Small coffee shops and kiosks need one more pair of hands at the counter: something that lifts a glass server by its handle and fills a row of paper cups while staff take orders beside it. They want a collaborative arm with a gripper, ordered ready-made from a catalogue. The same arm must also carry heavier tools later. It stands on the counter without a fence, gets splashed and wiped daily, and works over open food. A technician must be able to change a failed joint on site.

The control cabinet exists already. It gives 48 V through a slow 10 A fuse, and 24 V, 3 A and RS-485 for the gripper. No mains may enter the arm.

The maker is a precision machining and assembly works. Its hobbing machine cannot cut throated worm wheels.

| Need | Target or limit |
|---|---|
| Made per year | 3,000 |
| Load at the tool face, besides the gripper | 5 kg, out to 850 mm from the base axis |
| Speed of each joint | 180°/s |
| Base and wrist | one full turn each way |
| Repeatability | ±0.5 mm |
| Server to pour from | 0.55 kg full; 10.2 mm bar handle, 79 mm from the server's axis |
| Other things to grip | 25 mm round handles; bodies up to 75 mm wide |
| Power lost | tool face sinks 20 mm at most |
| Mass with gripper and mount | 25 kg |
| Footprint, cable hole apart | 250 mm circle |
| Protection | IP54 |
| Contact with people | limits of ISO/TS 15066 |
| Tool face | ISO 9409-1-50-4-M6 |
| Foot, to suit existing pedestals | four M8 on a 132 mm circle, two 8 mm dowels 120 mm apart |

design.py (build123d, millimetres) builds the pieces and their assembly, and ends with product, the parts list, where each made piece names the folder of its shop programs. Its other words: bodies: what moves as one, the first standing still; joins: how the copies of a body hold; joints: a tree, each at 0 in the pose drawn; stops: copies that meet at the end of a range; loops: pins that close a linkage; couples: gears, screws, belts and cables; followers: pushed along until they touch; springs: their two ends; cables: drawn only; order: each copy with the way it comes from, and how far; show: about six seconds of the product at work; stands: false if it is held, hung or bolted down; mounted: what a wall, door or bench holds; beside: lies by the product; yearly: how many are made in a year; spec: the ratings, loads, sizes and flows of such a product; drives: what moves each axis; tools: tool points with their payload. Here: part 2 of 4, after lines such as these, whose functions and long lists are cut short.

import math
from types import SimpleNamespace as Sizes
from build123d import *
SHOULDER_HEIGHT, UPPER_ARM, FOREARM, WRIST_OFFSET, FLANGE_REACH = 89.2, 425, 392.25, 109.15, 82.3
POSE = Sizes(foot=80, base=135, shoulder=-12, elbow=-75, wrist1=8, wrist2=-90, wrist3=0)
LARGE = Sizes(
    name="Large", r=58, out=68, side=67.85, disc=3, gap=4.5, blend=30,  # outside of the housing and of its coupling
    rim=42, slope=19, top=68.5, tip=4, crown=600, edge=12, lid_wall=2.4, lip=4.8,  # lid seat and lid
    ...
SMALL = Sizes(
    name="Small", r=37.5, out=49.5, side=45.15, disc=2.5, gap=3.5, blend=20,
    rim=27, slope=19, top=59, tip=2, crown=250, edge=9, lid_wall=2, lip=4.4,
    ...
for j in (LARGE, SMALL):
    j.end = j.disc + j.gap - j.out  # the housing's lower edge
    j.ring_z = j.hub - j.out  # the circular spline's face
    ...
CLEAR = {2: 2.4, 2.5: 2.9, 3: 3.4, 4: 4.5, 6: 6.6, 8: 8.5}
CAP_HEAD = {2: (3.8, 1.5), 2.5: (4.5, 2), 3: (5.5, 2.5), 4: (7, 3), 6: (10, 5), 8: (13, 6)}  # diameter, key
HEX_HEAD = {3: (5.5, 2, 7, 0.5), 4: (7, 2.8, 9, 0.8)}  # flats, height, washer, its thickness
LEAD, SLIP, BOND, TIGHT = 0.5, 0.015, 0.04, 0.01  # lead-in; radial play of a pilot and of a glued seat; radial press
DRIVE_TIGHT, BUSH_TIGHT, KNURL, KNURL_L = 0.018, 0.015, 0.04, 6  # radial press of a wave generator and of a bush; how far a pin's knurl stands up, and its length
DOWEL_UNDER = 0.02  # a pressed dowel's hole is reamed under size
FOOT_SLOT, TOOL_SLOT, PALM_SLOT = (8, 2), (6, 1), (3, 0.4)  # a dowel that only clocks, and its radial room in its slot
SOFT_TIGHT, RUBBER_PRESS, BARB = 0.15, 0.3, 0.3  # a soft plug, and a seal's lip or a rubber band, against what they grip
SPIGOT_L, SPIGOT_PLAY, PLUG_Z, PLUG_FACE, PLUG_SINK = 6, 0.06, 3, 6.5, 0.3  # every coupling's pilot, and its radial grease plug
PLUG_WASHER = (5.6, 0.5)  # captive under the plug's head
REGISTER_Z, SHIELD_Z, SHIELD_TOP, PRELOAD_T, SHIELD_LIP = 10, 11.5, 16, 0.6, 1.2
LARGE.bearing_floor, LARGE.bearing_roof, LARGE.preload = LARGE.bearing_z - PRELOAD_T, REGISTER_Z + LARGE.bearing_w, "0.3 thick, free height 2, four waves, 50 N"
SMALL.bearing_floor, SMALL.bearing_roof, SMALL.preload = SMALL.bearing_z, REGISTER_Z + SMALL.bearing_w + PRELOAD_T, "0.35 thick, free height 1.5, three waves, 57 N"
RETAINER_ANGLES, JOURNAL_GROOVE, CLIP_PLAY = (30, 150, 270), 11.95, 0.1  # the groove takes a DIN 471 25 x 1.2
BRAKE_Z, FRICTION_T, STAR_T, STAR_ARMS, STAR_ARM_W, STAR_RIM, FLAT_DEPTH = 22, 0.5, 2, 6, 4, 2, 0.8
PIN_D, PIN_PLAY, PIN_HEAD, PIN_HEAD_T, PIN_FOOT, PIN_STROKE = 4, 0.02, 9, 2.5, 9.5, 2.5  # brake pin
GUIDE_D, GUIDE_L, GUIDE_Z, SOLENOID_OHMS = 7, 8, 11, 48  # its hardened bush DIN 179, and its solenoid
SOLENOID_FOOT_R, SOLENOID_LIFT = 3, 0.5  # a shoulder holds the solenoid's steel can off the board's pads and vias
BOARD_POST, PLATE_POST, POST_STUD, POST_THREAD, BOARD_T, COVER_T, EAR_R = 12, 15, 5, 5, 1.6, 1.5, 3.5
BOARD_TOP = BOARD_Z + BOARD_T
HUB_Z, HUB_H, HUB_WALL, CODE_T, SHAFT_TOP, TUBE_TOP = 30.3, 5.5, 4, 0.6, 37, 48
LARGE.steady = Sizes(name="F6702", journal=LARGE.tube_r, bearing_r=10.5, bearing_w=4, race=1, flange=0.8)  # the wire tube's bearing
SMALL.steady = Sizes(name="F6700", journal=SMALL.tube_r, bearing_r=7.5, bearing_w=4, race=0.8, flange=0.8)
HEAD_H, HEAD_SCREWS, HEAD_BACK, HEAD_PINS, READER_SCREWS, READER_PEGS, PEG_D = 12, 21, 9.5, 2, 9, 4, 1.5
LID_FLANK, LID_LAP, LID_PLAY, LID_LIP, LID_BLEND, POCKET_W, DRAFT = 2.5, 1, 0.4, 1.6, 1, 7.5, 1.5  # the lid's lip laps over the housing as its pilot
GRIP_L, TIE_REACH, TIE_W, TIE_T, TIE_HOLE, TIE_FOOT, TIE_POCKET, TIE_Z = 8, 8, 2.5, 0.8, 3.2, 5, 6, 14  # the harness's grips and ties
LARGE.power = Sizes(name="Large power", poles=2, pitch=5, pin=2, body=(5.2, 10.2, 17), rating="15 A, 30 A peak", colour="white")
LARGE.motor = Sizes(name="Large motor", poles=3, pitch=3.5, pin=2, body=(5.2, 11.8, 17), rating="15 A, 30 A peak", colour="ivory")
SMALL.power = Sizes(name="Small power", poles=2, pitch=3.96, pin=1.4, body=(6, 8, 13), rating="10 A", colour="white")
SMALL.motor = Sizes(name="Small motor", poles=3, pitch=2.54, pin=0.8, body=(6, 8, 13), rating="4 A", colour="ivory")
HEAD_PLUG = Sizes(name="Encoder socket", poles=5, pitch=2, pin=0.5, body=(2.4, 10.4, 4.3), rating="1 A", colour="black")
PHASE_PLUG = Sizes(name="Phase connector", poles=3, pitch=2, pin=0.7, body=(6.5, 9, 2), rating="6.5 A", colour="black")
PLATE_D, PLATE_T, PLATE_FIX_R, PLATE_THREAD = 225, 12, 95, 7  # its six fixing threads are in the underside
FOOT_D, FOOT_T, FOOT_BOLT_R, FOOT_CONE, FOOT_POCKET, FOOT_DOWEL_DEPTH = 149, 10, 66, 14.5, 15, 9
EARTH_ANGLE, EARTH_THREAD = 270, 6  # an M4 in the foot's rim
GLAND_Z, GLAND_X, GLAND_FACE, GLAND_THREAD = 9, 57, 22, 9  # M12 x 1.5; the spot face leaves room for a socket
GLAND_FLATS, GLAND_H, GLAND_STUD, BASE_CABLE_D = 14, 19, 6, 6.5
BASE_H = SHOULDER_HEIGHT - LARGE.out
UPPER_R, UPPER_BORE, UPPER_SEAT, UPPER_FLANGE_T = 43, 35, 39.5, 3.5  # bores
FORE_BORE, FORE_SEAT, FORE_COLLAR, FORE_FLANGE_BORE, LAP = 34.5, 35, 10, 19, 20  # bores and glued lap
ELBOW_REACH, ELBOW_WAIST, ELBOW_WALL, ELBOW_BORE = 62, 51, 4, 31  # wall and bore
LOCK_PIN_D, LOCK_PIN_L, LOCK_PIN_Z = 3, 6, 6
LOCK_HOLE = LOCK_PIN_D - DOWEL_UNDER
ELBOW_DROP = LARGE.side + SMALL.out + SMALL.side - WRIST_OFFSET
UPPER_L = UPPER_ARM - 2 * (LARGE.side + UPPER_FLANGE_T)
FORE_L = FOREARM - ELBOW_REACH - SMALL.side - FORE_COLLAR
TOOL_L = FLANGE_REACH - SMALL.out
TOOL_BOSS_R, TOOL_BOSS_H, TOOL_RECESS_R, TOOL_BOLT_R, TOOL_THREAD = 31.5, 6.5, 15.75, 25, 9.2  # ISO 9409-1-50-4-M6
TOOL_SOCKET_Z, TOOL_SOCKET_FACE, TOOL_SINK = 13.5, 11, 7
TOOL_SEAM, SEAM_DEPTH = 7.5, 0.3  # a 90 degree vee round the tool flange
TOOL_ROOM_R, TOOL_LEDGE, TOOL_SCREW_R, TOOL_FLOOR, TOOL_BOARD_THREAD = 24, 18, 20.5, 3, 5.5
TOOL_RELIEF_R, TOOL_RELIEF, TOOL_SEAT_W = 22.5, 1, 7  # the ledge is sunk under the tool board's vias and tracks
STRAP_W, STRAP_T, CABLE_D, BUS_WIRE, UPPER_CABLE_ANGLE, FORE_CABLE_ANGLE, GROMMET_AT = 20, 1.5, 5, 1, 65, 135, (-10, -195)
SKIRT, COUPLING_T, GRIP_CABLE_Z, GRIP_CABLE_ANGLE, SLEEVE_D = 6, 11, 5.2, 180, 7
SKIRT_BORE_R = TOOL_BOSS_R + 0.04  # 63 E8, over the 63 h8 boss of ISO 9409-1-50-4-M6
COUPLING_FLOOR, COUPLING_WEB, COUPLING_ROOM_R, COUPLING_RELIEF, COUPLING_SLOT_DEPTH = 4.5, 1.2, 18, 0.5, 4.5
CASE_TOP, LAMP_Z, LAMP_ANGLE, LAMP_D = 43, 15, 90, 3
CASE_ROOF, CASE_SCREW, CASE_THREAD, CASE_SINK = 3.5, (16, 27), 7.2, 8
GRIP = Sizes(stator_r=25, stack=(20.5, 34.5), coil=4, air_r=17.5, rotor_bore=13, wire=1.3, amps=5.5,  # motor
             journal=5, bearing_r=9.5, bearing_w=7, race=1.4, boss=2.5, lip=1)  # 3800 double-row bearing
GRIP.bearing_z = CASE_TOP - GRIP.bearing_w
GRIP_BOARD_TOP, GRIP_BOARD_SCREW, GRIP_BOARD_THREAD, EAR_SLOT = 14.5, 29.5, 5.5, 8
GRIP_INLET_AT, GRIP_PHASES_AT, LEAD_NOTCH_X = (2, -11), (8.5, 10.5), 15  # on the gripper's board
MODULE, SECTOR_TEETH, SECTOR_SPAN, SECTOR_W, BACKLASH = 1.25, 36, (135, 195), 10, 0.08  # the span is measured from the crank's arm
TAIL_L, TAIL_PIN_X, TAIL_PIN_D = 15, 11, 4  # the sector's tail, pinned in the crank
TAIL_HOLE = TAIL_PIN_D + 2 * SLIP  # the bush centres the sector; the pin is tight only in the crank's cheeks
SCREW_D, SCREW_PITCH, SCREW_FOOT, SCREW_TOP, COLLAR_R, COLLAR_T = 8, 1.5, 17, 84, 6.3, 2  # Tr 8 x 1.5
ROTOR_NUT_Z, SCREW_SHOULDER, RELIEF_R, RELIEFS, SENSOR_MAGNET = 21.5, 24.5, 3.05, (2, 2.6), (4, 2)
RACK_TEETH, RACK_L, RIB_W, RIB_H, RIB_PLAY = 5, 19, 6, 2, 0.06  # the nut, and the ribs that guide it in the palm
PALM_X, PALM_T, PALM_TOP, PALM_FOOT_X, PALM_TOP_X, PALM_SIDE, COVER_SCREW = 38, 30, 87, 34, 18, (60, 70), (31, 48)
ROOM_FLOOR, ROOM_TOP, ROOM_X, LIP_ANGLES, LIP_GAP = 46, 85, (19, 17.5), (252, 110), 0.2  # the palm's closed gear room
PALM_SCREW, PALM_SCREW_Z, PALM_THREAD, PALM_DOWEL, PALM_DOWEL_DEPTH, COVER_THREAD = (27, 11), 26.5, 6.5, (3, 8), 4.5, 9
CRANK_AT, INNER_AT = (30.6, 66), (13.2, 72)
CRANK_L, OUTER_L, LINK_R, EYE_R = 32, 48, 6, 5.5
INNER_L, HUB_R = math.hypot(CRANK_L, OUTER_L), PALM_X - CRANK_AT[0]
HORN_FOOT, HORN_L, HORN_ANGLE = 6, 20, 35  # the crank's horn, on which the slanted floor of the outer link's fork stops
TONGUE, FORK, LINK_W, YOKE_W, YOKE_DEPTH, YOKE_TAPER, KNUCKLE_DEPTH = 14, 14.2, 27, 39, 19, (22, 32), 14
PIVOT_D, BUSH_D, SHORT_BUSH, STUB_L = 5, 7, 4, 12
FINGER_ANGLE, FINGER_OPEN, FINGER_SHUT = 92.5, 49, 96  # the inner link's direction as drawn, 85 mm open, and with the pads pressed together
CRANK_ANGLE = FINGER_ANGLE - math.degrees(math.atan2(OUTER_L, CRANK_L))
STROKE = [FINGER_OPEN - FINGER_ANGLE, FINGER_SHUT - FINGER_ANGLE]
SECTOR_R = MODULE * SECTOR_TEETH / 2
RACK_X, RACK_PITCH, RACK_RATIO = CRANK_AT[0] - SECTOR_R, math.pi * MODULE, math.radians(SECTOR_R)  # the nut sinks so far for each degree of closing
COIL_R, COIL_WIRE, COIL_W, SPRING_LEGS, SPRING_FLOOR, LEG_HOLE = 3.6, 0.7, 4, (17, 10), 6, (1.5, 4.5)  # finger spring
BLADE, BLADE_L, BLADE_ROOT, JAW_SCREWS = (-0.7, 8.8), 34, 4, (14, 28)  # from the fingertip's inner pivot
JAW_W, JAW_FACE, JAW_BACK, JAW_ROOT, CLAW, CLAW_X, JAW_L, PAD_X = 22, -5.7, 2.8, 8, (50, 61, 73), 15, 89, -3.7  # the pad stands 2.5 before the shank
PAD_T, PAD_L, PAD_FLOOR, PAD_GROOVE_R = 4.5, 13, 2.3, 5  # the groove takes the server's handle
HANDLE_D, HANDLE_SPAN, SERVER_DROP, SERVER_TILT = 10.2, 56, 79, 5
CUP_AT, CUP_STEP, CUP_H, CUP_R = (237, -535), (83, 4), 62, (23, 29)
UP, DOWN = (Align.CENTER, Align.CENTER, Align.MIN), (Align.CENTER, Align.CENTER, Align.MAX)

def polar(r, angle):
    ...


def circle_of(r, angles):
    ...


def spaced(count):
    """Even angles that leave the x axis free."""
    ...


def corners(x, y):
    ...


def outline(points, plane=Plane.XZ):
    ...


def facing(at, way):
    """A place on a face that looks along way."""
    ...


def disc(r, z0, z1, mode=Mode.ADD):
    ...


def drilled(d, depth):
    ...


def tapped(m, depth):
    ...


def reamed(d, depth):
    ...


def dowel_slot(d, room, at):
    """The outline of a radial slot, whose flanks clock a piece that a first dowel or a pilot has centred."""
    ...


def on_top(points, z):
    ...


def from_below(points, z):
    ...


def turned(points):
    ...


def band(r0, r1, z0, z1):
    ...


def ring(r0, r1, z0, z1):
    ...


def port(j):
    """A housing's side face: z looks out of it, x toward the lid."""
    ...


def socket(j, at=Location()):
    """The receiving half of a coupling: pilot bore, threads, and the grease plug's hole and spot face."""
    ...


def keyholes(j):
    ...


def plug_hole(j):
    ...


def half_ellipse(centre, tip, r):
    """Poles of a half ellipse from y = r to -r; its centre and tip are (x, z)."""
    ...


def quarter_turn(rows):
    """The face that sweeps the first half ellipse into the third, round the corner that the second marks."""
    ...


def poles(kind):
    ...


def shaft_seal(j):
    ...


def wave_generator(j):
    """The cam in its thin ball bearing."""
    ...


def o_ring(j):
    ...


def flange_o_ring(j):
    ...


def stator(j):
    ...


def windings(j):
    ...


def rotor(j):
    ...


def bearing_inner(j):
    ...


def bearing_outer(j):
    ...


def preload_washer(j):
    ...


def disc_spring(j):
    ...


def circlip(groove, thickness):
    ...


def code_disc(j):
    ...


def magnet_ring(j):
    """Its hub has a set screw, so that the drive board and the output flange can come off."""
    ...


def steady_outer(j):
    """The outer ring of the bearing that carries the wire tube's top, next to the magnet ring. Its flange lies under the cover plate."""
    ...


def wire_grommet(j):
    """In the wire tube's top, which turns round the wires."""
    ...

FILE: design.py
def make_large_wave_generator():
    return wave_generator(LARGE)


def make_small_wave_generator():
    return wave_generator(SMALL)


def make_large_shaft_seal():
    return shaft_seal(LARGE)


def make_small_shaft_seal():
    return shaft_seal(SMALL)


def make_large_o_ring():
    return o_ring(LARGE)


def make_small_o_ring():
    return o_ring(SMALL)


def make_large_flange_o_ring():
    return flange_o_ring(LARGE)


def make_small_flange_o_ring():
    return flange_o_ring(SMALL)


def make_large_stator():
    return stator(LARGE)


def make_small_stator():
    return stator(SMALL)


def make_large_windings():
    return windings(LARGE)


def make_small_windings():
    return windings(SMALL)


def make_large_rotor():
    return rotor(LARGE)


def make_small_rotor():
    return rotor(SMALL)


def make_large_bearing_inner():
    return bearing_inner(LARGE)


def make_small_bearing_inner():
    return bearing_inner(SMALL)


def make_large_bearing_outer():
    return bearing_outer(LARGE)


def make_small_bearing_outer():
    return bearing_outer(SMALL)


def make_large_preload_washer():
    return preload_washer(LARGE)


def make_small_preload_washer():
    return preload_washer(SMALL)


def make_large_disc_spring():
    return disc_spring(LARGE)


def make_small_disc_spring():
    return disc_spring(SMALL)


def make_large_circlip():
    return circlip(LARGE.groove, LARGE.clip)


def make_small_circlip():
    return circlip(SMALL.groove, SMALL.clip)


def make_bearing_circlip():
    return circlip(JOURNAL_GROOVE, LARGE.clip)


def make_large_code_disc():
    return code_disc(LARGE)


def make_small_code_disc():
    return code_disc(SMALL)


def make_large_magnet_ring():
    return magnet_ring(LARGE)


def make_small_magnet_ring():
    return magnet_ring(SMALL)


def make_large_steady_inner():
    return bearing_inner(LARGE.steady)


def make_small_steady_inner():
    return bearing_inner(SMALL.steady)


def make_large_steady_outer():
    return steady_outer(LARGE)


def make_small_steady_outer():
    return steady_outer(SMALL)


def make_large_wire_grommet():
    return wire_grommet(LARGE)


def make_small_wire_grommet():
    return wire_grommet(SMALL)


def make_encoder_head():
    """Both sizes have this outside. As it is lowered with the code wheel, its pins enter a socket on the board."""
    depth, width, height = HEAD_PLUG.body
    with BuildPart() as part:
        with BuildSketch():
            RectangleRounded(7, HEAD_SCREWS + 6, 2)
            with Locations((-6.5, 0)):
                Rectangle(12, 13)
            with GridLocations(1, HEAD_SCREWS, 1, 2):
                Circle(3.2 / 2, mode=Mode.SUBTRACT)
        extrude(amount=HEAD_H)
        with Locations((-HEAD_BACK - 2, 0, HUB_Z + HUB_H + CODE_T / 2 - BOARD_TOP)):  # the disc runs in this slot
            Box(6, 20, 1.8, mode=Mode.SUBTRACT)
        with Locations((HEAD_PINS, 0, 0)):
            Box(depth + 0.8, width + 0.8, height, align=UP, mode=Mode.SUBTRACT)
            with on_top(poles(HEAD_PLUG), height):
                Cylinder(HEAD_PLUG.pin / 2, 3, align=DOWN)
    return part.part


def make_encoder_socket():
    with BuildPart() as part:
        Box(*HEAD_PLUG.body, align=UP)
        with on_top(poles(HEAD_PLUG), HEAD_PLUG.body[2]):
            drilled(HEAD_PLUG.pin, 3.5)
    return part.part


def make_angle_reader():
    with BuildPart() as part:
        Box(7, READER_SCREWS + 4, 4, align=DOWN)
        with GridLocations(1, READER_SCREWS, 1, 2):
            drilled(2, 4)
        with GridLocations(READER_PEGS, 1, 2, 1):
            Cylinder(PEG_D / 2 - SLIP, COVER_T, align=UP)
    return part.part


def make_solenoid():
    with BuildPart() as part:
        foot = [(SOLENOID_FOOT_R, 0), (SOLENOID_FOOT_R, SOLENOID_LIFT), (5.5, SOLENOID_LIFT)]
        revolve(outline([(1.1, -BOARD_T), (2.5, -BOARD_T), (2.5, 0), *foot, (5.5, 13, LEAD), (2.55, 13), (2.55, 4), (1.1, 4)]), Axis.Z)
    return part.part


def make_solenoid_plunger():
    """It only rests on the brake pin, so no side load reaches it. Its collar ends the way back."""
    collar = -BOARD_T - PIN_STROKE
    with BuildPart() as part:
        disc(2.5, 4, 17)
        disc(1, BRAKE_Z - BOARD_TOP, 4)
        disc(1.5, collar - 0.6, collar)
    return part.part


def make_brake_guide():
    r = GUIDE_D / 2 + TIGHT  # n6
    return turned([(PIN_D / 2, 0), (r, 0, 0.4), (r, GUIDE_L), (PIN_D / 2, GUIDE_L, 0.3)])


def make_brake_spring():
    return ring(3.7, 4.1, 0, BRAKE_Z - PIN_HEAD_T - SHIELD_TOP)  # the room that its coils fill


def lock_ramp(kind):
    """On a header's wall. The plug clicks in behind it."""
    depth, _, height = kind.body
    x, top = 0.8 - depth / 2, height - 3
    return outline([(x, top), (x, top - 2), (x + BARB, top - 1.8), (x + BARB, top - 1.2)])


def header(kind):
    """A board's socket: base, pins, and the springy wall that keys and locks the plug."""
    depth, width, height = kind.body
    with BuildPart() as part:
        Box(depth, width, 3, align=UP)
        with Locations((0.4 - depth / 2, 0, 0)):
            Box(0.8, width - 3, height - 3, align=UP)
        extrude(lock_ramp(kind), (width - 3) / 2, both=True)
        with on_top(poles(kind), 3):
            Cylinder(kind.pin / 2, 6, align=UP)
    return part.part


def plug(kind):
    depth, width, height = kind.body
    with BuildPart() as part:
        with Locations((0, 0, 3)):
            Box(depth, width, height - 3, align=UP)
        with Locations((0.4 - depth / 2, 0, 0)):
            Box(0.8, width - 2.8, height, align=UP, mode=Mode.SUBTRACT)
        extrude(lock_ramp(kind), (width - 2.8) / 2, both=True, mode=Mode.SUBTRACT)
        with on_top(poles(kind), 3):
            Cylinder(kind.pin / 2, 6.5, align=UP, mode=Mode.SUBTRACT)
    return part.part


def upright_connector(kind):
    """A socket with its plug in from above."""
    depth, width, height = kind.body
    with BuildPart() as part:
        Box(depth, width, height - 1.5, align=UP)
        Box(depth - 1, width - 1, height, align=UP)
    return part.part


def flat_connector(kind):
    """A socket with its plug in from +x."""
    depth, width, height = kind.body
    with BuildPart() as part:
        with Locations((-0.75, 0, 0)):
            Box(depth - 1.5, width, height, align=UP)
        Box(depth, width - 2, height - 0.2, align=UP)
    return part.part


# ---------------------------------------------------------------- fasteners: all screws and posts go in with medium thread locker, the lids' screws dry
def hex_socket(key, z, depth):
    with BuildSketch(Plane.XY.offset(z)) as sketch:
        RegularPolygon(key / 2, 6, major_radius=False)
    extrude(sketch.sketch, -depth, mode=Mode.SUBTRACT)


def shank(m, length):
    return [(0, -length), (m / 2, -length, 0.12 * m), (m / 2, 0)]


def cap_screw(m, length):
    head, key = CAP_HEAD[m]
    with BuildPart() as part:
        revolve(outline([*shank(m, length), (head / 2, 0), (head / 2, m, 0.1 * m), (0, m)]), Axis.Z)
        hex_socket(key, m, 0.55 * m)
    return part.part


def button_screw(m, length):
    with BuildPart() as part:
        revolve(outline([*shank(m, length), *[(r * m, z * m) for r, z in ((0.95, 0), (0.95, 0.08), (0.87, 0.22), (0.65, 0.42), (0.42, 0.55), (0, 0.55))]]), Axis.Z)
        hex_socket(m - 1, 0.55 * m, 0.33 * m)
    return part.part


def six_lobe_screw(length):
    """M3, with a socket T10 and its captive washer."""
    head, (washer, thick) = CAP_HEAD[3][0], PLUG_WASHER
    with BuildPart() as part:
        revolve(outline([*shank(3, length - thick), (washer / 2, 0), (washer / 2, thick), (0, thick)]), Axis.Z)
        revolve(outline([(0, thick), (head / 2, thick, 0.2), (head / 2, thick + 3, 0.3), (0, thick + 3)]), Axis.Z)
        with BuildSketch(Plane.XY.offset(thick + 3)):
            Circle(1.4)
            with PolarLocations(1.6, 6, 30):
                Circle(0.6, mode=Mode.SUBTRACT)
        extrude(amount=-1.3, mode=Mode.SUBTRACT)
    return part.part


def coupling_screw(j):
    """A hexagon screw with its captive washer."""
    flats, height, washer, thick = HEX_HEAD[j.m]
    with BuildPart() as part:
        revolve(outline([*shank(j.m, j.bolt_l - thick), (washer / 2, 0), (washer / 2, thick), (0, thick)]), Axis.Z)
        with BuildSketch(Plane.XY.offset(thick)):
            RegularPolygon(flats / 2, 6, major_radius=False)
        extrude(amount=height)
    return part.part


def make_large_coupling_screw():
    return coupling_screw(LARGE)


def make_small_coupling_screw():
    return coupling_screw(SMALL)


def set_screw(m, length, key):
    with BuildPart() as part:
        revolve(outline([*shank(m, length), (0, 0)]), Axis.Z)
        hex_socket(key, 0, 0.4 * m)
    return part.part


def post(length):
    """A hexagon spacer with an M3 stud below and an M3 thread above."""
    with BuildPart() as part:
        with BuildSketch():
            RegularPolygon(5.5 / 2, 6, major_radius=False, rotation=30)
        extrude(amount=length)
        disc(1.5, -POST_STUD, 0)
        with Locations((0, 0, length)):
            drilled(3, POST_THREAD)
    return part.part


def dowel(d, length):
    r = (d + TIGHT) / 2  # m6
    return turned([(0, 0), (r, 0, d / 12), (r, length, d / 12), (0, length)])


def pivot_pin(length):
    """The end that goes in last is knurled."""
    r, start = PIVOT_D / 2, length - KNURL_L  # the knurl is a plain band
    return turned([(0, 0), (r, 0, 0.4), (r, start), (r + KNURL, start + LEAD), (r + KNURL, length, 0.4), (0, length)])


# ---------------------------------------------------------------- base, links and tool flange
FOOT_BOLTS, FOOT_DOWELS = circle_of(FOOT_BOLT_R, spaced(4)), circle_of(FOOT_BOLT_R - 6, (90, 270))


def counter_plate_profile():
    return [(0, 0), (PLATE_D / 2, 0), (PLATE_D / 2, PLATE_T, 1), (0, PLATE_T)]


def make_counter_plate():
    with BuildPart() as part:
        revolve(outline(counter_plate_profile()), Axis.Z)
        with on_top(FOOT_BOLTS, PLATE_T):
            Hole(8 / 2)
        with on_top(FOOT_DOWELS, PLATE_T):
            Hole((8 - DOWEL_UNDER) / 2)
        with from_below(circle_of(PLATE_FIX_R, spaced(6)), 0):
            tapped(6, PLATE_THREAD)
    return part.part


def base_profile():
    j = LARGE
    return [(j.spigot - 1.5, 0, LEAD), (FOOT_D / 2, 0, LEAD), (FOOT_D / 2, FOOT_T, 1), (FOOT_D / 2 - 3, FOOT_T), (j.r + 4, FOOT_CONE), (j.r, FOOT_CONE), (j.r, BASE_H, 0.3),
            (j.spigot, BASE_H, LEAD), (j.spigot, BASE_H - SPIGOT_L - 0.5), (j.spigot - 1.5, BASE_H - SPIGOT_L - 0.5)]


def make_base():
    with BuildPart() as part:
        revolve(outline(base_profile()), Axis.Z)
        socket(LARGE, Pos(Z=BASE_H))
        with BuildSketch(Plane.XY.offset(FOOT_T)):  # pockets for the bolts' heads
            with PolarLocations(FOOT_BOLT_R + 6, 4, 45):
                SlotCenterToCenter(12, FOOT_POCKET)
        extrude(amount=BASE_H, mode=Mode.SUBTRACT)
        with on_top(FOOT_BOLTS, FOOT_T):
            Hole(CLEAR[8] / 2)
        with from_below(FOOT_DOWELS[1:], 0):
            reamed(8, FOOT_DOWEL_DEPTH)
        extrude(dowel_slot(*FOOT_SLOT, FOOT_DOWELS[0]), FOOT_DOWEL_DEPTH, mode=Mode.SUBTRACT)
        with Locations(facing((*polar(FOOT_D / 2, EARTH_ANGLE), FOOT_T / 2), (*polar(1, EARTH_ANGLE), 0))):
            tapped(4, EARTH_THREAD)
        with Locations(facing((-GLAND_X, 0, GLAND_Z), (-1, 0, 0))):
            disc(GLAND_FACE / 2, 0, FOOT_D / 2 - GLAND_X + 1, Mode.SUBTRACT)
            drilled(12, GLAND_THREAD)
            drilled(10.5, GLAND_X - LARGE.spigot + 4)
    return part.part


def make_base_gland():
    """It grips the fixed base cable and its shield. The cable's plug is at the cabinet."""
    bore, r = BASE_CABLE_D / 2, GLAND_FLATS / 2
    with BuildPart() as part:
        for z, height in ((0, 4.6), (5.6, 6.5)):
            with BuildSketch(Plane.XY.offset(z)):
                RegularPolygon(r, 6, major_radius=False, rotation=30)
            extrude(amount=height)
        revolve(outline([(0, -GLAND_STUD), (6, -GLAND_STUD, 0.7), (6, 6), (r - 0.1, 6), (r - 0.1, GLAND_H, 2.5), (0, GLAND_H)]), Axis.Z)
        Hole(bore)
    return part.part


def make_counter_grommet():
    return turned([(9, 0), (14, 0), (14, 11, 2), (9, 11)])


def tube_profile(r, bore, seat, length):
    return [(bore, LAP + 1), (seat, LAP + 0.5), (seat, 0, LEAD), (r, 0, 0.3), (r, length, 0.3), (seat, length, LEAD), (seat, length - LAP - 0.5), (bore, length - LAP - 1)]


def link_tube(r, bore, seat, length):
    """Its ends are bonded in. A solid pin at each end clocks them, and so sets the axes parallel. It is pressed in wet with the adhesive, and seals its hole"""
    with BuildPart() as part:
        revolve(outline(tube_profile(r, bore, seat, length)), Axis.Z)
        with Locations(*[facing((-r, 0, z), (-1, 0, 0)) for z in (LOCK_PIN_Z, length - LOCK_PIN_Z)]):
            drilled(LOCK_HOLE, LOCK_PIN_L)
    return part.part


UPPER_TIE, FORE_TIE = [Plane((bore - 0.1, 0, z + TIE_Z), (0, 0, 1), (-1, 0, 0)).location for bore, z in ((UPPER_BORE, UPPER_FLANGE_T), (ELBOW_BORE, FORE_COLLAR))]


def tie_seat(at):
    """A wire tie's hole in a flange's spigot, with a pocket for its barb. The tube covers both."""
    with Locations(at):
        disc(TIE_HOLE / 2, -COVER_T, 0, Mode.SUBTRACT)
        disc(TIE_POCKET / 2, -TIE_POCKET, -COVER_T, Mode.SUBTRACT)


def make_upper_tube():
    return link_tube(UPPER_R, UPPER_BORE, UPPER_SEAT, UPPER_L)


def make_forearm_tube():
    return link_tube(SMALL.r, FORE_BORE, FORE_SEAT, FORE_L)


def upper_flange_profile():
    j, t = LARGE, UPPER_FLANGE_T
    return [(UPPER_BORE, -SPIGOT_L, LEAD), (j.spigot - SPIGOT_PLAY, -SPIGOT_L, LEAD), (j.spigot - SPIGOT_PLAY, 0), (j.r, 0, 0.3), (j.r, t, LEAD), (UPPER_SEAT - BOND, t),
            (UPPER_SEAT - BOND, t + LAP, LEAD), (UPPER_BORE, t + LAP, LEAD)]


def make_upper_flange():
    with BuildPart() as part:
        revolve(outline(upper_flange_profile()), Axis.Z)
        with on_top(circle_of(LARGE.bolt_r, LARGE.bolts), UPPER_FLANGE_T):
            Hole(CLEAR[4] / 2)
        with plug_hole(LARGE):
            drilled(3, LARGE.spigot - UPPER_BORE + 1)
        with Locations(facing((-UPPER_SEAT, 0, UPPER_FLANGE_T + LOCK_PIN_Z), (-1, 0, 0))):
            drilled(LOCK_HOLE, LOCK_PIN_L)
        tie_seat(UPPER_TIE)
    return part.part


def forearm_flange_profile():
    j = SMALL
    return [(FORE_FLANGE_BORE, -SPIGOT_L, LEAD), (j.spigot - SPIGOT_PLAY, -SPIGOT_L, LEAD), (j.spigot - SPIGOT_PLAY, 0), (j.r, 0, 0.3), (j.r, j.disc), (j.spigot, j.disc),
            (j.spigot, j.disc + j.gap), (j.r, j.disc + j.gap), (j.r, FORE_COLLAR, 0.3), (FORE_SEAT - BOND, FORE_COLLAR), (FORE_SEAT - BOND, FORE_COLLAR + LAP, LEAD),
            (ELBOW_BORE, FORE_COLLAR + LAP, LEAD), (ELBOW_BORE, FORE_COLLAR + 1), (FORE_FLANGE_BORE, FORE_COLLAR + 1, LEAD)]


def make_forearm_flange():
    with BuildPart() as part:
        revolve(outline(forearm_flange_profile()), Axis.Z)
        extrude(keyholes(SMALL), SMALL.disc, mode=Mode.SUBTRACT)
        with plug_hole(SMALL):
            drilled(3, SMALL.spigot - FORE_FLANGE_BORE + 1)
        with Locations(facing((-FORE_SEAT, 0, FORE_COLLAR + LOCK_PIN_Z), (-1, 0, 0))):
            drilled(LOCK_HOLE, LOCK_PIN_L)
        tie_seat(FORE_TIE)
    return part.part


def elbow_form(inset):
    """The bend: round sections that fan out from its inner corner, from the large coupling to the forearm."""
    big, small = LARGE.r - inset, SMALL.r - inset
    mouth = Face(Wire([Edge.make_three_point_arc((0, big, 0), (s * big, 0, 0), (0, -big, 0)) for s in (1, -1)]))
    tail = Face(Wire([Edge.make_three_point_arc(*[(ELBOW_REACH, y, z - ELBOW_DROP) for y, z in ((small, 0), (0, s * small), (-small, 0))]) for s in (1, -1)]))
    flanks = [quarter_turn([half_ellipse((0, 0), (s * big, 0), big), half_ellipse((0, -ELBOW_DROP), (s * big, s * small - ELBOW_DROP), ELBOW_WAIST - inset),
                            half_ellipse((ELBOW_REACH, -ELBOW_DROP), (ELBOW_REACH, s * small - ELBOW_DROP), small)]) for s in (1, -1)]
    return Solid(Shell([mouth, *flanks, tail]))


ELBOW_END = facing((ELBOW_REACH, 0, -ELBOW_DROP), (1, 0, 0))
ELBOW_PIN = (ELBOW_REACH + LOCK_PIN_Z, 0, FORE_SEAT - ELBOW_DROP)


def elbow_room():
    with BuildPart() as room:
        add(elbow_form(ELBOW_WALL))
        with Locations((ELBOW_REACH - 6, 0, -LARGE.port_t)):
            Box(200, 200, 200, align=(Align.MAX, Align.CENTER, Align.MAX), mode=Mode.INTERSECT)
        disc(LARGE.spigot - 1.5, -LARGE.port_t, 15)
        with Locations(ELBOW_END):
            disc(ELBOW_BORE, -6, LAP + 15)
    return room.part


def make_elbow():
    with BuildPart() as part:
        add(elbow_form(0))
        add(ELBOW_END * turned([(0, 0), (FORE_SEAT - BOND, 0), (FORE_SEAT - BOND, LAP, LEAD), (0, LAP)]))
        add(elbow_room(), mode=Mode.SUBTRACT)
        socket(LARGE)
        with Locations(ELBOW_PIN):
            drilled(LOCK_HOLE, LOCK_PIN_L)
    return part.part


def tool_flange_profile():
    j, step = SMALL, TOOL_BOSS_H - TOOL_L
    return [(3, step), (TOOL_RECESS_R, step), (TOOL_RECESS_R, -TOOL_L, LEAD), (TOOL_BOSS_R, -TOOL_L, 1), (TOOL_BOSS_R, step), (j.r, step, 1.5),
            (j.r, -TOOL_SEAM - SEAM_DEPTH), (j.r - SEAM_DEPTH, -TOOL_SEAM), (j.r, SEAM_DEPTH - TOOL_SEAM), (j.r, 0, 0.3), (j.spigot, 0, LEAD),
            (j.spigot, -SPIGOT_L - 0.5), (TOOL_ROOM_R, -SPIGOT_L - 0.5), (TOOL_ROOM_R, -TOOL_LEDGE), (TOOL_SCREW_R - 3, -TOOL_LEDGE),
            (TOOL_SCREW_R - 3, step + TOOL_FLOOR), (3, step + TOOL_FLOOR)]


def ledge_relief():
    """It leaves a rim for the tool board's bare edge, and a seat at each screw."""
    with BuildSketch() as sketch:
        Circle(TOOL_RELIEF_R)
        Rectangle(TOOL_SEAT_W, 2 * TOOL_ROOM_R, mode=Mode.SUBTRACT)
        fillet(sketch.vertices(), 4.2)
    return sketch.sketch


def make_tool_flange():
    with BuildPart() as part:
        revolve(outline(tool_flange_profile()), Axis.Z)
        socket(SMALL)
        with from_below(circle_of(TOOL_BOLT_R, spaced(4)), -TOOL_L):
            tapped(6, TOOL_THREAD)
        with from_below([(TOOL_BOLT_R, 0)], -TOOL_L):
            reamed(6, TOOL_BOSS_H)
        with from_below(circle_of(TOOL_BOLT_R, (0, *spaced(4))), -TOOL_L):
            Cone(0, TOOL_SINK / 2, TOOL_SINK / 2, align=DOWN, mode=Mode.SUBTRACT)
        extrude(Pos(Z=-TOOL_LEDGE) * ledge_relief(), TOOL_RELIEF, (0, 0, -1), mode=Mode.SUBTRACT)
        with on_top(circle_of(TOOL_SCREW_R, (90, 270)), -TOOL_LEDGE):
            tapped(3, TOOL_BOARD_THREAD)
        with Locations(facing((SMALL.r - 0.5, 0, -TOOL_SOCKET_Z), (1, 0, 0))):
            disc(TOOL_SOCKET_FACE / 2, 0, 2, Mode.SUBTRACT)
            drilled(8, SMALL.r - TOOL_ROOM_R + 1)
    return part.part


def make_tool_board():
    with BuildPart() as part:
        with BuildSketch():
            Circle(TOOL_ROOM_R - 0.5)
            with Locations(*circle_of(TOOL_SCREW_R, (90, 270))):
                Circle(3.2 / 2, mode=Mode.SUBTRACT)
        extrude(amount=BOARD_T)
    return part.part


def make_tool_socket():
    with BuildPart() as part:
        revolve(outline([(0, -7), (4, -7), (4, 0), (5, 0), (5, 2), (4, 2), (4, 8), (3, 8), (3, 3), (0, 3)]), Axis.Z)
        with on_top([(0, 0), *circle_of(2, spaced(7))], 3):
            Cylinder(0.3, 4, align=UP)
    return part.part


def barbed(d, wall):
    """The flank of a soft plug, from its tip to the wall's face: it grips its hole, and its barb opens behind the wall."""
    r = d / 2 + SOFT_TIGHT
    return [(r - LEAD, -wall - 2), (r + BARB, -wall), (r, -wall), (r, 0)]


def make_flange_plug():
    return turned([(0, -TOOL_FLOOR - 2), *barbed(6, TOOL_FLOOR), (5, 0), (5, 0.8, 0.4), (2.3, 0.8, 0.2), (1.8, -1), (0, -1)])


def strap(r):
    """A band round a tube of radius r and the cable that lies on it."""
    with BuildPart() as part:
        with BuildSketch():
            for extra, mode in ((STRAP_T, Mode.ADD), (0, Mode.SUBTRACT)):
                a = math.degrees(math.acos((r - CABLE_D / 2) / (r + CABLE_D / 2)))
                (x0, y0), (x1, y1) = polar(r + extra, a), polar(CABLE_D / 2 + extra, a)
                x1 += r + CABLE_D / 2
                with BuildLine():
                    ThreePointArc((x0, y0), (-r - extra, 0), (x0, -y0))
                    Line((x0, -y0), (x1, -y1))
                    ThreePointArc((x1, -y1), (r + CABLE_D + extra, 0), (x1, y1))
                    Line((x1, y1), (x0, y0))
                make_face(mode=mode)
        extrude(amount=STRAP_W / 2, both=True)
    return part.part


def make_cable_coupler():
    return turned([(CABLE_D / 2, -26), (3.5, -26), (5.5, -16), (5.5, -7), (7, -7), (7, 7), (5.5, 7), (5.5, 16), (3.5, 26), (CABLE_D / 2, 26)])


# ---------------------------------------------------------------- gripper
GRIP_BOARD_SCREWS, PALM_DOWELS = circle_of(GRIP_BOARD_SCREW, (0, 180)), circle_of(PALM_SCREW[0], (0, 180))
TOOL_DOWEL_AT = (0, -TOOL_BOLT_R)


def coupling_profile():
    return [(0, 0), (SKIRT_BORE_R, 0), (SKIRT_BORE_R, -SKIRT, LEAD), (SMALL.r, -SKIRT, LEAD), (SMALL.r, COUPLING_T - 1.5, 0.3), (SMALL.r - 2 - SLIP, COUPLING_T - 1.5),
            (SMALL.r - 2 - SLIP, COUPLING_T, 0.3), (GRIP.stator_r, COUPLING_T), (GRIP.stator_r, COUPLING_T - COUPLING_RELIEF),
            (COUPLING_ROOM_R, COUPLING_T - COUPLING_RELIEF, LEAD), (COUPLING_ROOM_R, COUPLING_WEB), (0, COUPLING_WEB)]


def make_gripper_coupling():
    with BuildPart() as part:
        revolve(outline(coupling_profile()), Axis.Z)
        with on_top(circle_of(TOOL_BOLT_R, spaced(4)), COUPLING_T):
            drilled(CLEAR[6], COUPLING_T)
            drilled(CAP_HEAD[6][0] + 1, COUPLING_T - COUPLING_FLOOR)
        extrude(dowel_slot(*TOOL_SLOT, TOOL_DOWEL_AT), COUPLING_SLOT_DEPTH, mode=Mode.SUBTRACT)
        with on_top(corners(*CASE_SCREW), COUPLING_T):
            tapped(4, CASE_THREAD)
        with Locations(facing((*polar(SMALL.r, GRIP_CABLE_ANGLE), GRIP_CABLE_Z), (*polar(1, GRIP_CABLE_ANGLE), 0))):
            drilled(SLEEVE_D, SMALL.r - COUPLING_ROOM_R + 1)
    return part.part


def make_cable_sleeve():
    wall = SMALL.r - COUPLING_ROOM_R + 0.4
    return turned([(CABLE_D / 2, -wall - 2), *barbed(SLEEVE_D, wall), (4.5, 0), (3.2, 14), (CABLE_D / 2, 14)])


def gripper_case_profile():
    """The stator's bore from below, the bearing's seat from above."""
    g, ceiling = GRIP, GRIP.bearing_z - GRIP.lip
    return [(g.stator_r, COUPLING_T, LEAD), (SMALL.r - 2, COUPLING_T), (SMALL.r - 2, COUPLING_T - 1.3, 0.3), (SMALL.r, COUPLING_T - 1.3, 0.3), (SMALL.r, CASE_TOP, 2.5),
            (g.bearing_r, CASE_TOP, 0.3), (g.bearing_r, g.bearing_z), (g.bearing_r - 1.5, g.bearing_z), (g.bearing_r - 1.5, ceiling),
            (g.stator_r - 1, ceiling), (g.stator_r - 1, g.stack[1]), (g.stator_r, g.stack[1])]


def make_gripper_case():
    g = GRIP
    with BuildPart() as part:
        revolve(outline(gripper_case_profile()), Axis.Z)
        revolve(outline(band(g.bearing_r + g.boss, g.stator_r - 1, g.stack[1], CASE_TOP - CASE_ROOF)), Axis.Z, mode=Mode.SUBTRACT)  # room for windings and rotor
        with BuildSketch(Plane.XY.offset(COUPLING_T)):  # seats of the board's ears
            SlotCenterToCenter(2 * GRIP_BOARD_SCREW, EAR_SLOT)
        extrude(amount=GRIP_BOARD_TOP - COUPLING_T, mode=Mode.SUBTRACT)
        with from_below(GRIP_BOARD_SCREWS, GRIP_BOARD_TOP):
            tapped(3, GRIP_BOARD_THREAD)
        with on_top(corners(*CASE_SCREW), CASE_TOP):
            drilled(CLEAR[4], CASE_TOP - COUPLING_T)
            drilled(CAP_HEAD[4][0] + 0.5, CASE_SINK)
        with from_below(corners(*PALM_SCREW), COUPLING_T):
            drilled(CLEAR[3], CASE_TOP - COUPLING_T)
            drilled(CAP_HEAD[3][0] + 0.5, PALM_SCREW_Z - COUPLING_T)
        with on_top(PALM_DOWELS, CASE_TOP):
            reamed(PALM_DOWEL[0] - DOWEL_UNDER, PALM_DOWEL[1] / 2)
        with Locations(facing((*polar(SMALL.r, LAMP_ANGLE), LAMP_Z), (*polar(1, LAMP_ANGLE), 0))):
            drilled(LAMP_D, SMALL.r - g.stator_r + 1)
    return part.part


def make_light_pipe():
    r, end = LAMP_D / 2 - BOND, GRIP.stator_r - SMALL.r
    return turned([(0, end), (r, end, 0.3), (r, 0), (2, 0), (2, 0.8, 0.4), (0, 0.8)])

def make_gripper_board():
    """Its ears lie along y, and its lamp at -x."""
    with BuildPart() as part:
        with BuildSketch() as sketch:
            Circle(GRIP.stator_r - 0.5)
            SlotCenterToCenter(2 * GRIP_BOARD_SCREW, EAR_SLOT - 0.6, rotation=90)
            with Locations((LEAD_NOTCH_X + 10, GRIP_PHASES_AT[1])):  # the motor's leads pass here
                Rectangle(20, PHASE_PLUG.body[1] - 2, mode=Mode.SUBTRACT)
            fillet(sketch.vertices().filter_by(lambda v: abs(v.Y) < GRIP.stator_r), 1)
            with PolarLocations(GRIP_BOARD_SCREW, 2, 90):
                Circle(3.2 / 2, mode=Mode.SUBTRACT)
        extrude(amount=BOARD_T)
    return part.part


def make_gripper_stator():
    return stator(GRIP)


def make_gripper_windings():
    return windings(GRIP)


def make_gripper_rotor():
    return rotor(GRIP)


def make_gripper_bearing_inner():
    return bearing_inner(GRIP)


def make_gripper_bearing_outer():
    return bearing_outer(GRIP)


def rotor_hub_profile():
    g = GRIP
    seat, foot = g.rotor_bore - BOND, g.stack[0] - 3
    return [(g.journal + 0.025, ROTOR_NUT_Z), (10, ROTOR_NUT_Z), (10, foot, 0.3), (g.rotor_bore + 1.5, foot, 0.3), (g.rotor_bore + 1.5, foot + 1), (seat, foot + 1),
            (seat, g.stack[1], LEAD), (COLLAR_R, g.stack[1]), (COLLAR_R, g.bearing_z), (g.journal + 0.025, g.bearing_z, 0.3)]


def make_rotor_hub():
    return turned(rotor_hub_profile())


def lead_screw_profile():
    """From the sensor magnet's pocket: M8 for the rotor's nut, journal, collar, and the trapezoidal thread, each thread with its relief."""
    r, journal, collar = SCREW_D / 2, GRIP.journal + TIGHT / 2, CASE_TOP + COLLAR_T
    pocket, low, high = SCREW_FOOT + SENSOR_MAGNET[1], SCREW_SHOULDER - RELIEFS[0], collar + RELIEFS[1]
    return [(0, pocket), (SENSOR_MAGNET[0] / 2 + 0.05, pocket), (SENSOR_MAGNET[0] / 2 + 0.05, SCREW_FOOT), (r, SCREW_FOOT, LEAD),
            (r, low), (RELIEF_R, low), (RELIEF_R, SCREW_SHOULDER), (GRIP.journal - TIGHT, SCREW_SHOULDER, 0.3), (GRIP.journal - TIGHT, GRIP.bearing_z - 1),
            (journal, GRIP.bearing_z), (journal, CASE_TOP), (COLLAR_R, CASE_TOP), (COLLAR_R, collar, 0.3),
            (RELIEF_R, collar), (RELIEF_R, high), (r, high), (r, SCREW_TOP, 0.9), (0, SCREW_TOP)]


def make_lead_screw():
    return turned(lead_screw_profile())


def make_rotor_nut():
    with BuildPart() as part:
        with BuildSketch():
            RegularPolygon(13 / 2, 6, major_radius=False)
            Circle(SCREW_D / 2, mode=Mode.SUBTRACT)
        extrude(amount=4)
    return part.part


def make_sensor_magnet():
    return turned([(0, 0), (SENSOR_MAGNET[0] / 2, 0, 0.2), (SENSOR_MAGNET[0] / 2, SENSOR_MAGNET[1], 0.2), (0, SENSOR_MAGNET[1])])


def rack_rib():
    with BuildSketch(Plane.XZ) as sketch:
        SlotOverall(RACK_L - 1, RIB_W - RIB_PLAY, rotation=90)
    return sketch.sketch


def make_rack_nut():
    """The ribs take the racks' side load and the thread's torque into the palm, so the screw only pulls and pushes."""
    tip, root = RACK_X + MODULE, RACK_X - 1.25 * MODULE
    flank = [(x, RACK_PITCH / 4 - BACKLASH / 2 - (x - RACK_X) * math.tan(math.radians(20))) for x in (root, tip)]
    tooth = [(x, -half) for x, half in flank] + flank[::-1]
    with BuildPart() as part:
        with BuildSketch(Plane.XZ):
            Rectangle(2 * root, RACK_L)
            with GridLocations(1, RACK_PITCH, 1, RACK_TEETH):
                Polygon(*tooth, *[(-x, -z) for x, z in tooth], align=None)
        extrude(amount=TONGUE / 2, both=True)
        extrude(rack_rib(), TONGUE / 2 + RIB_H, both=True)
        Hole(SCREW_D / 2)
    return part.part


def mirrored(half):
    return [*half, *[(-x, z) for x, z in half[::-1]]]


def both(point):
    return mirrored([point])


def palm_outline():
    """Across the fingers and along the tool axis."""
    with BuildSketch(Plane.XZ) as sketch:
        Polygon(*mirrored([(PALM_FOOT_X, CASE_TOP), *[(PALM_X, z) for z in PALM_SIDE], (PALM_TOP_X, PALM_TOP)]), align=None)
        fillet(sketch.vertices().filter_by(lambda v: v.Y > ROOM_FLOOR), 6)
    return sketch.sketch


def gear_room():
    """The greased room of the nut and the sectors. The sealed bearing shuts its throat, and each crank's round hub runs between two lips."""
    lips = [tuple(a + b for a, b in zip(CRANK_AT, polar(HUB_R + LIP_GAP, angle))) for angle in LIP_ANGLES]
    with BuildSketch(Plane.XZ) as sketch:
        Polygon(*mirrored([(ROOM_X[0], ROOM_FLOOR), lips[0], CRANK_AT, lips[1], (ROOM_X[1], ROOM_TOP)]), align=None)
        fillet(sketch.vertices().filter_by(lambda v: abs(v.X) < ROOM_X[0] + 1), 3.2)
        with Locations((0, CASE_TOP)):
            RectangleRounded(FORK, 16, 3.2)
        with Locations(*both(CRANK_AT)):
            Circle(HUB_R + LIP_GAP)
        for swing in STROKE:  # the mouth of each crank's arm
            for centre, end in zip(both(CRANK_AT), both(polar(16, CRANK_ANGLE + swing))):
                with Locations(Pos(*centre) * Pos(end[0] / 2, end[1] / 2)):
                    SlotCenterToCenter(16, 2 * (EYE_R + 2 * LIP_GAP), rotation=math.degrees(math.atan2(end[1], end[0])))
    return sketch.sketch


def guide_ends():
    """The middles of the two ends of the nut's guide grooves."""
    return ROOM_FLOOR + RIB_W / 2 + 0.3, ROOM_TOP - RIB_W / 2 - 0.3


def on_flank(points, y):
    return Locations(*[facing((x, y, z), (0, 1, 0)) for x, z in points])


def whole_palm():
    """The palm with its cover, which parts from it at the room's front wall."""
    low, high = guide_ends()
    with BuildPart() as part:
        extrude(palm_outline(), PALM_T / 2, both=True)
        extrude(gear_room(), FORK / 2, both=True, mode=Mode.SUBTRACT)
        with BuildSketch(Plane.XZ):
            with Locations((0, (low + high) / 2)):
                SlotCenterToCenter(high - low, RIB_W, rotation=90)
        extrude(amount=FORK / 2 + RIB_H, both=True, mode=Mode.SUBTRACT)
        with on_flank(both(CRANK_AT), PALM_T / 2):
            drilled(PIVOT_D, PALM_T)
        with on_flank(both(INNER_AT), PALM_T / 2):
            drilled(PIVOT_D - DOWEL_UNDER, PALM_T)
        with from_below(corners(*PALM_SCREW), CASE_TOP):
            tapped(3, PALM_THREAD)
    return part.part


def make_palm():
    with BuildPart() as part:
        add(whole_palm())
        split(bisect_by=Plane.ZX.offset(FORK / 2), keep=Keep.BOTTOM)
        with on_flank(both(COVER_SCREW), FORK / 2):
            tapped(3, COVER_THREAD)
        with from_below(PALM_DOWELS[1:], CASE_TOP):
            reamed(PALM_DOWEL[0], PALM_DOWEL_DEPTH)
        extrude(Pos(Z=CASE_TOP) * dowel_slot(*PALM_SLOT, PALM_DOWELS[0]), PALM_DOWEL_DEPTH, mode=Mode.SUBTRACT)
    return part.part


def make_palm_cover():
    with BuildPart() as part:
        add(whole_palm())
        split(bisect_by=Plane.ZX.offset(FORK / 2))
        with on_flank(both(COVER_SCREW), PALM_T / 2):
            drilled(CLEAR[3], PALM_T)
    return part.part


def gear_outline(teeth):
    """Involute teeth of 20 degrees; one stands on +x."""
    pitch, pressure = MODULE * teeth / 2, math.radians(20)
    base, root, tip = pitch * math.cos(pressure), pitch - 1.25 * MODULE, pitch + MODULE

    def half(r):
        a = math.acos(min(base / r, 1))
        return math.degrees((math.pi * MODULE / 2 - BACKLASH) / (2 * pitch) + math.tan(pressure) - pressure - math.tan(a) + a)

    with BuildSketch() as sketch:
        with BuildLine():
            for k in range(teeth):
                a = k * 360 / teeth
                for s in (-1, 1):
                    Line(polar(root, a + s * half(base)), polar(base, a + s * half(base)))
                    ThreePointArc(*[polar(r, a + s * half(r)) for r in (base, pitch, tip)])
                Line(polar(tip, a - half(tip)), polar(tip, a + half(tip)))
                Line(polar(root, a + half(base)), polar(root, a + 360 / teeth - half(base)))
        make_face()
    return sketch.sketch


def crank_outline():
    """A round hub, the arm, and the horn that is the outer link's stop."""
    outside, inside = CRANK_L + EYE_R, CRANK_L - EYE_R
    with BuildSketch() as sketch:
        Circle(HUB_R)
        with Locations((CRANK_L / 2, 0)):
            SlotCenterToCenter(CRANK_L, 2 * EYE_R)
        Polygon((outside, 0), (outside, HORN_FOOT), (outside - (HORN_L - HORN_FOOT) * math.tan(math.radians(HORN_ANGLE)), HORN_L), (inside, HORN_L), (inside, 0), align=None)
        fillet(sketch.vertices().filter_by(lambda v: 0 < v.X < CRANK_L - 1 and v.Y < HORN_FOOT), 3.2)
    return sketch.sketch


def make_crank():
    with BuildPart() as part:
        extrude(crank_outline(), TONGUE / 2, both=True)
        with Locations((TAIL_L - 15, 0, 0)):  # slot for the sector
            Box(30, 20, SECTOR_W + 0.1, mode=Mode.SUBTRACT)
        with Locations((0, 0), (CRANK_L, 0)):
            Hole(BUSH_D / 2)
        with Locations((TAIL_PIN_X, 0)):
            Hole((TAIL_PIN_D - DOWEL_UNDER) / 2)
    return part.part


def sector_blank():
    """A fan for the teeth, on a hub and tail that fill the crank's slot."""
    tip = SECTOR_R + MODULE
    with BuildSketch() as sketch:
        with BuildLine():
            rim = CenterArc((0, 0), tip, SECTOR_SPAN[0], SECTOR_SPAN[1] - SECTOR_SPAN[0])
            Polyline(rim @ 1, (0, 0), rim @ 0)
        make_face()
        Circle(HUB_R)
        Rectangle(TAIL_L - 0.1, 2 * EYE_R, align=(Align.MIN, Align.CENTER))
        fillet(sketch.vertices().filter_by(lambda v: math.hypot(v.X, v.Y) < HUB_R + 0.1), 2.2)
    return sketch.sketch


def make_sector():
    with BuildPart() as part:
        with BuildSketch():
            add(gear_outline(SECTOR_TEETH))
            add(sector_blank(), mode=Mode.INTERSECT)
        extrude(amount=SECTOR_W / 2, both=True)
        Hole(BUSH_D / 2)
        with Locations((TAIL_PIN_X, 0)):
            Hole(TAIL_HOLE / 2)
    return part.part


def link_outline(length, r):
    with BuildSketch() as sketch:
        with Locations((length / 2, 0)):
            SlotCenterToCenter(length, 2 * r)
    return sketch.sketch


def make_outer_link():
    with BuildPart() as part:
        extrude(link_outline(OUTER_L, EYE_R), LINK_W / 2, both=True)
        with Locations(Pos(HORN_FOOT, -EYE_R) * Rot(Z=HORN_ANGLE) * Pos(Y=10)):
            Box(50, 20, FORK, mode=Mode.SUBTRACT)
        with Locations((OUTER_L - KNUCKLE_DEPTH + 10, 0, 0)):
            Box(20, 20, FORK, mode=Mode.SUBTRACT)
        with Locations((0, 0), (OUTER_L, 0)):
            Hole(PIVOT_D / 2)
    return part.part


def inner_link_plan():
    """Seen on its back: a wide yoke over the palm and a narrow fork for the fingertip."""
    yoke, near, far = PALM_T / 2 + 0.2, -LINK_R - 0.5, INNER_L + LINK_R + 0.5
    half = [(YOKE_DEPTH, -yoke), (near, -yoke), (near, -YOKE_W / 2), (YOKE_TAPER[0], -YOKE_W / 2), (YOKE_TAPER[1], -LINK_W / 2), (far, -LINK_W / 2),
            (far, -FORK / 2), (INNER_L - KNUCKLE_DEPTH, -FORK / 2)]
    with BuildSketch() as sketch:
        Polygon(*half, *[(x, -y) for x, y in half[::-1]], align=None)
        fillet(sketch.vertices().filter_by(lambda v: 0 < v.X < INNER_L), 3.2)
    return sketch.sketch


def make_inner_link():
    with BuildPart() as part:
        extrude(link_outline(INNER_L, LINK_R), YOKE_W, both=True)
        extrude(Plane.XZ * inner_link_plan(), 2 * LINK_R, both=True, mode=Mode.INTERSECT)
        Hole(BUSH_D / 2)
        with Locations((INNER_L, 0)):
            Hole(PIVOT_D / 2)
    return part.part


HEEL = (CRANK_AT[0] - INNER_AT[0], CRANK_AT[1] - INNER_AT[1])  # the fingertip's outer pivot, from its inner one
HEEL_ANGLE = math.degrees(math.atan2(HEEL[1], HEEL[0]))
LEG_SEAT = Pos(*HEEL) * Rot(Z=HEEL_ANGLE) * facing((-SPRING_FLOOR, COIL_R, COIL_W / 2), (1, 0, 0))  # on the floor of the spring's slot


def fingertip_outline():
    with BuildSketch() as sketch:
        SlotCenterPoint((HEEL[0] / 2, HEEL[1] / 2), HEEL, 2 * EYE_R)
        with Locations((BLADE[0], 0)):
            Rectangle(BLADE[1] - BLADE[0], BLADE_L, align=Align.MIN)
        for x, radius in zip(BLADE, (2.2, BLADE_ROOT)):
            fillet(sketch.vertices().filter_by(lambda v: 0 < v.Y < JAW_ROOT and abs(v.X - x) < 1e-3), radius)
    return sketch.sketch


def make_fingertip():
    with BuildPart() as part:
        extrude(fingertip_outline(), TONGUE / 2, both=True)
        with Locations(Pos(*HEEL) * Rot(Z=HEEL_ANGLE)):  # slot for the spring
            Box(2 * SPRING_FLOOR, 20, TONGUE - 2 * SHORT_BUSH, mode=Mode.SUBTRACT)
        with Locations(LEG_SEAT):
            drilled(*LEG_HOLE)
        with Locations((0, 0), HEEL):
            Hole(BUSH_D / 2)
        with Locations(*[facing((BLADE[1], y, 0), (1, 0, 0)) for y in JAW_SCREWS]):
            drilled(CLEAR[4], BLADE[1] - BLADE[0])
    return part.part


def jaw_outline():
    """A shank, a V-shaped claw for round things, and a flat tip for the pad."""
    with BuildSketch() as sketch:
        Polygon((JAW_FACE, JAW_ROOT), (BLADE[0], JAW_ROOT), (BLADE[0], BLADE_L + 2), (JAW_BACK, BLADE_L + 6), (JAW_BACK, CLAW[0]), (CLAW_X + 2, CLAW[1]),
                (JAW_BACK, CLAW[2] + 2), (JAW_BACK, JAW_L), (PAD_X, JAW_L), (PAD_X, CLAW[2]), (CLAW_X - 6, CLAW[1]), (JAW_FACE, CLAW[0] - 1), align=None)
        fillet(sketch.vertices().filter_by(lambda v: BLADE_L < v.Y < JAW_L), 3.2)
    return sketch.sketch


def make_jaw():
    with BuildPart() as part:
        extrude(jaw_outline(), JAW_W / 2, both=True)
        with Locations(*[facing((BLADE[0], y, 0), (1, 0, 0)) for y in JAW_SCREWS]):
            drilled(4, BLADE[0] - JAW_FACE)
    return part.part


def make_pad():
    with BuildPart() as part:
        with BuildSketch():
            RectangleRounded(JAW_W - 1, PAD_L, 2)
        extrude(amount=PAD_T, taper=DRAFT)
        with Locations(facing((0, 0, PAD_FLOOR + PAD_GROOVE_R), (1, 0, 0))):
            Cylinder(PAD_GROOVE_R, JAW_W, mode=Mode.SUBTRACT)
    return part.part


def spring_legs():
    """Where the legs leave the coil: the first bears on the outer link's inner face, the second stands in the fingertip."""
    return [Rot(Z=a) * facing((COIL_R, 0, side * COIL_W / 2), (0, side, 0)) for a, side in ((0, -1), (HEEL_ANGLE + 90, 1))]


def make_finger_spring():
    with BuildPart() as part:
        revolve(outline(band(COIL_R - COIL_WIRE / 2 - 0.05, COIL_R + COIL_WIRE / 2 + 0.05, -COIL_W / 2 - 0.5, COIL_W / 2 + 0.5), Plane.YZ), Axis.Z)
        for root, length in zip(spring_legs(), SPRING_LEGS):
            with Locations(root):
                Cylinder(COIL_WIRE / 2, length, align=UP)
    return part.part


def bush(length):
    return ring(PIVOT_D / 2 + 0.02, BUSH_D / 2 + BUSH_TIGHT, -length / 2, length / 2)


# ---------------------------------------------------------------- what it works on
def make_server():
    """A glass jug along z; its handle's slanted bar passes through the origin."""
    bar = [(z * math.tan(math.radians(SERVER_TILT)), z) for z in (-HANDLE_SPAN / 2, HANDLE_SPAN / 2 - 4)]
    wall = [(0, -48), (44, -48), (51, -40), (51, -24), (37, 18), (37, 28), (41, 38)]
    with BuildPart() as part:
        with BuildSketch(Plane.XZ) as section:
            with BuildLine():
                FilletPolyline(*wall, radius=8)
                FilletPolyline((0, -46), (43, -46), (49, -39), (49, -24), (35, 18), (35, 28), (39, 38), radius=6)
                Line((0, -48), (0, -46))
                Line((41, 38), (39, 38))
            make_face()
        add(Pos(X=SERVER_DROP) * revolve(section.sketch, Axis.Z, mode=Mode.PRIVATE))
        with BuildLine(Plane.XZ) as path:
            FilletPolyline((SERVER_DROP - 49.5, bar[0][1]), *bar, (SERVER_DROP - 35.5, bar[1][1]), radius=10)
        rod = Plane(path.line @ 0, z_dir=path.line % 0) * Face(Wire.make_circle(HANDLE_D / 2))
        add(Solid.sweep(rod, path.wire()))
    return part.part


def make_cup():
    return turned([(0, 0), (CUP_R[0], 0), (CUP_R[1] - 1, CUP_H - 2), (CUP_R[1] + 0.5, CUP_H - 2), (CUP_R[1] + 0.5, CUP_H), (CUP_R[1] - 1.5, CUP_H), (CUP_R[0] - 0.5, 1), (0, 1)])


# ---------------------------------------------------------------- the chain of frames
BASE = Pos(Z=PLATE_T) * Rot(Z=POSE.foot)
OUT1 = BASE * Pos(Z=BASE_H)
J1 = OUT1 * Rot(Z=POSE.base) * Pos(Z=LARGE.out)
OUT2 = J1 * port(LARGE)
J2 = OUT2 * Rot(Z=POSE.shoulder) * Pos(Z=LARGE.out)
J3 = J2 * Pos(X=UPPER_ARM) * Rot(Z=180)
OUT3 = J3 * Pos(Z=-LARGE.out) * Rot(Z=180 + POSE.elbow)
J4 = OUT3 * Pos(FOREARM, 0, -ELBOW_DROP) * Rot(Y=180)
OUT4 = J4 * Pos(Z=-SMALL.out) * Rot(Z=POSE.wrist1)
J5 = OUT4 * port(SMALL).inverse()
OUT5 = J5 * Pos(Z=-SMALL.out) * Rot(Z=POSE.wrist2)
J6 = OUT5 * port(SMALL).inverse()
OUT6 = J6 * Pos(Z=-SMALL.out) * Rot(Z=POSE.wrist3)
HAND = OUT6 * Pos(Z=-TOOL_L) * Rot(X=180) * Rot(Z=90)
UPPER, UPPER_END, FORE = J2 * port(LARGE), J3 * port(LARGE), J4 * port(SMALL)
TIP_AT = tuple(a + b for a, b in zip(INNER_AT, polar(INNER_L, FINGER_ANGLE)))
GRIP_Z = TIP_AT[1] + JAW_L - PAD_L / 2 - 0.5
SERVER = HAND * Plane((0, -4, GRIP_Z), (0, 0, 1), (0, 1, 0)).location * Rot(Y=-SERVER_TILT)

# core is that of the lead through the joint's wire tube, and grip the bush that fits both.
AXES = [Sizes(name=name, j=j, at=at, out=out, case=case, driven=driven, core=core, grip=grip) for name, j, at, out, case, driven, core, grip in (
    ("base", LARGE, J1, OUT1, "shoulder", "foot", LARGE.core, "Large"),
    ("shoulder", LARGE, J2, OUT2, "upper arm", "shoulder", LARGE.core, "Large"),
    ("elbow", LARGE, J3, OUT3, "upper arm", "forearm", SMALL.core, "Elbow"),
    ("wrist 1", SMALL, J4, OUT4, "forearm", "wrist 1 link", SMALL.core, "Small"),
    ("wrist 2", SMALL, J5, OUT5, "wrist 1 link", "wrist 2 link", SMALL.core, "Small"),
    ("wrist 3", SMALL, J6, OUT6, "wrist 2 link", "hand", SMALL.core, "Small"))]

# ---------------------------------------------------------------- where each copy stands, and in which order it goes in
PLACES, BODIES, JOINS, JOINTS, COUPLES, DRIVES, STOPS, FOLLOWERS, SPRINGS, LOOPS, CABLES = {}, {"foot": []}, [], [], [], [], [], [], [], [], []


def put(piece, body, at):
    PLACES.setdefault(piece, []).append(at)
    BODIES.setdefault(body, []).append(f"{piece}-{len(PLACES[piece])}")
    return BODIES[body][-1]


def put_all(piece, body, at, points, z, flip=0):
    return [put(piece, body, at * Pos(x, y, z) * Rot(X=flip)) for x, y in points]


def copies(piece, shape):
    return [at * shape for at in PLACES[piece]]


def spot(at, x=0, y=0, z=0):
    return [round(v, 4) for v in (at * Pos(x, y, z)).position]


def way(at, x=0, y=0, z=1):
    return [round(v, 7) for v in ((at * Pos(x, y, z)).position - at.position).normalized()]


def step(names, source=None, travel=100):
    names = [names] if isinstance(names, str) else names
    return {"put": names, "from": source, "travel": travel} if source else {"put": names}


def group(name, *steps):
    return {"group": name, "steps": list(steps)}


def hinge(name, on, moves, at, **more):
    JOINTS.append({"name": name, "type": "hinge", "on": on, "moves": moves, "at": spot(at), "axis": way(at), **more})


def slide(name, on, moves, at, **more):
    JOINTS.append({"name": name, "type": "slide", "on": on, "moves": moves, "at": spot(at), "axis": way(at), **more})
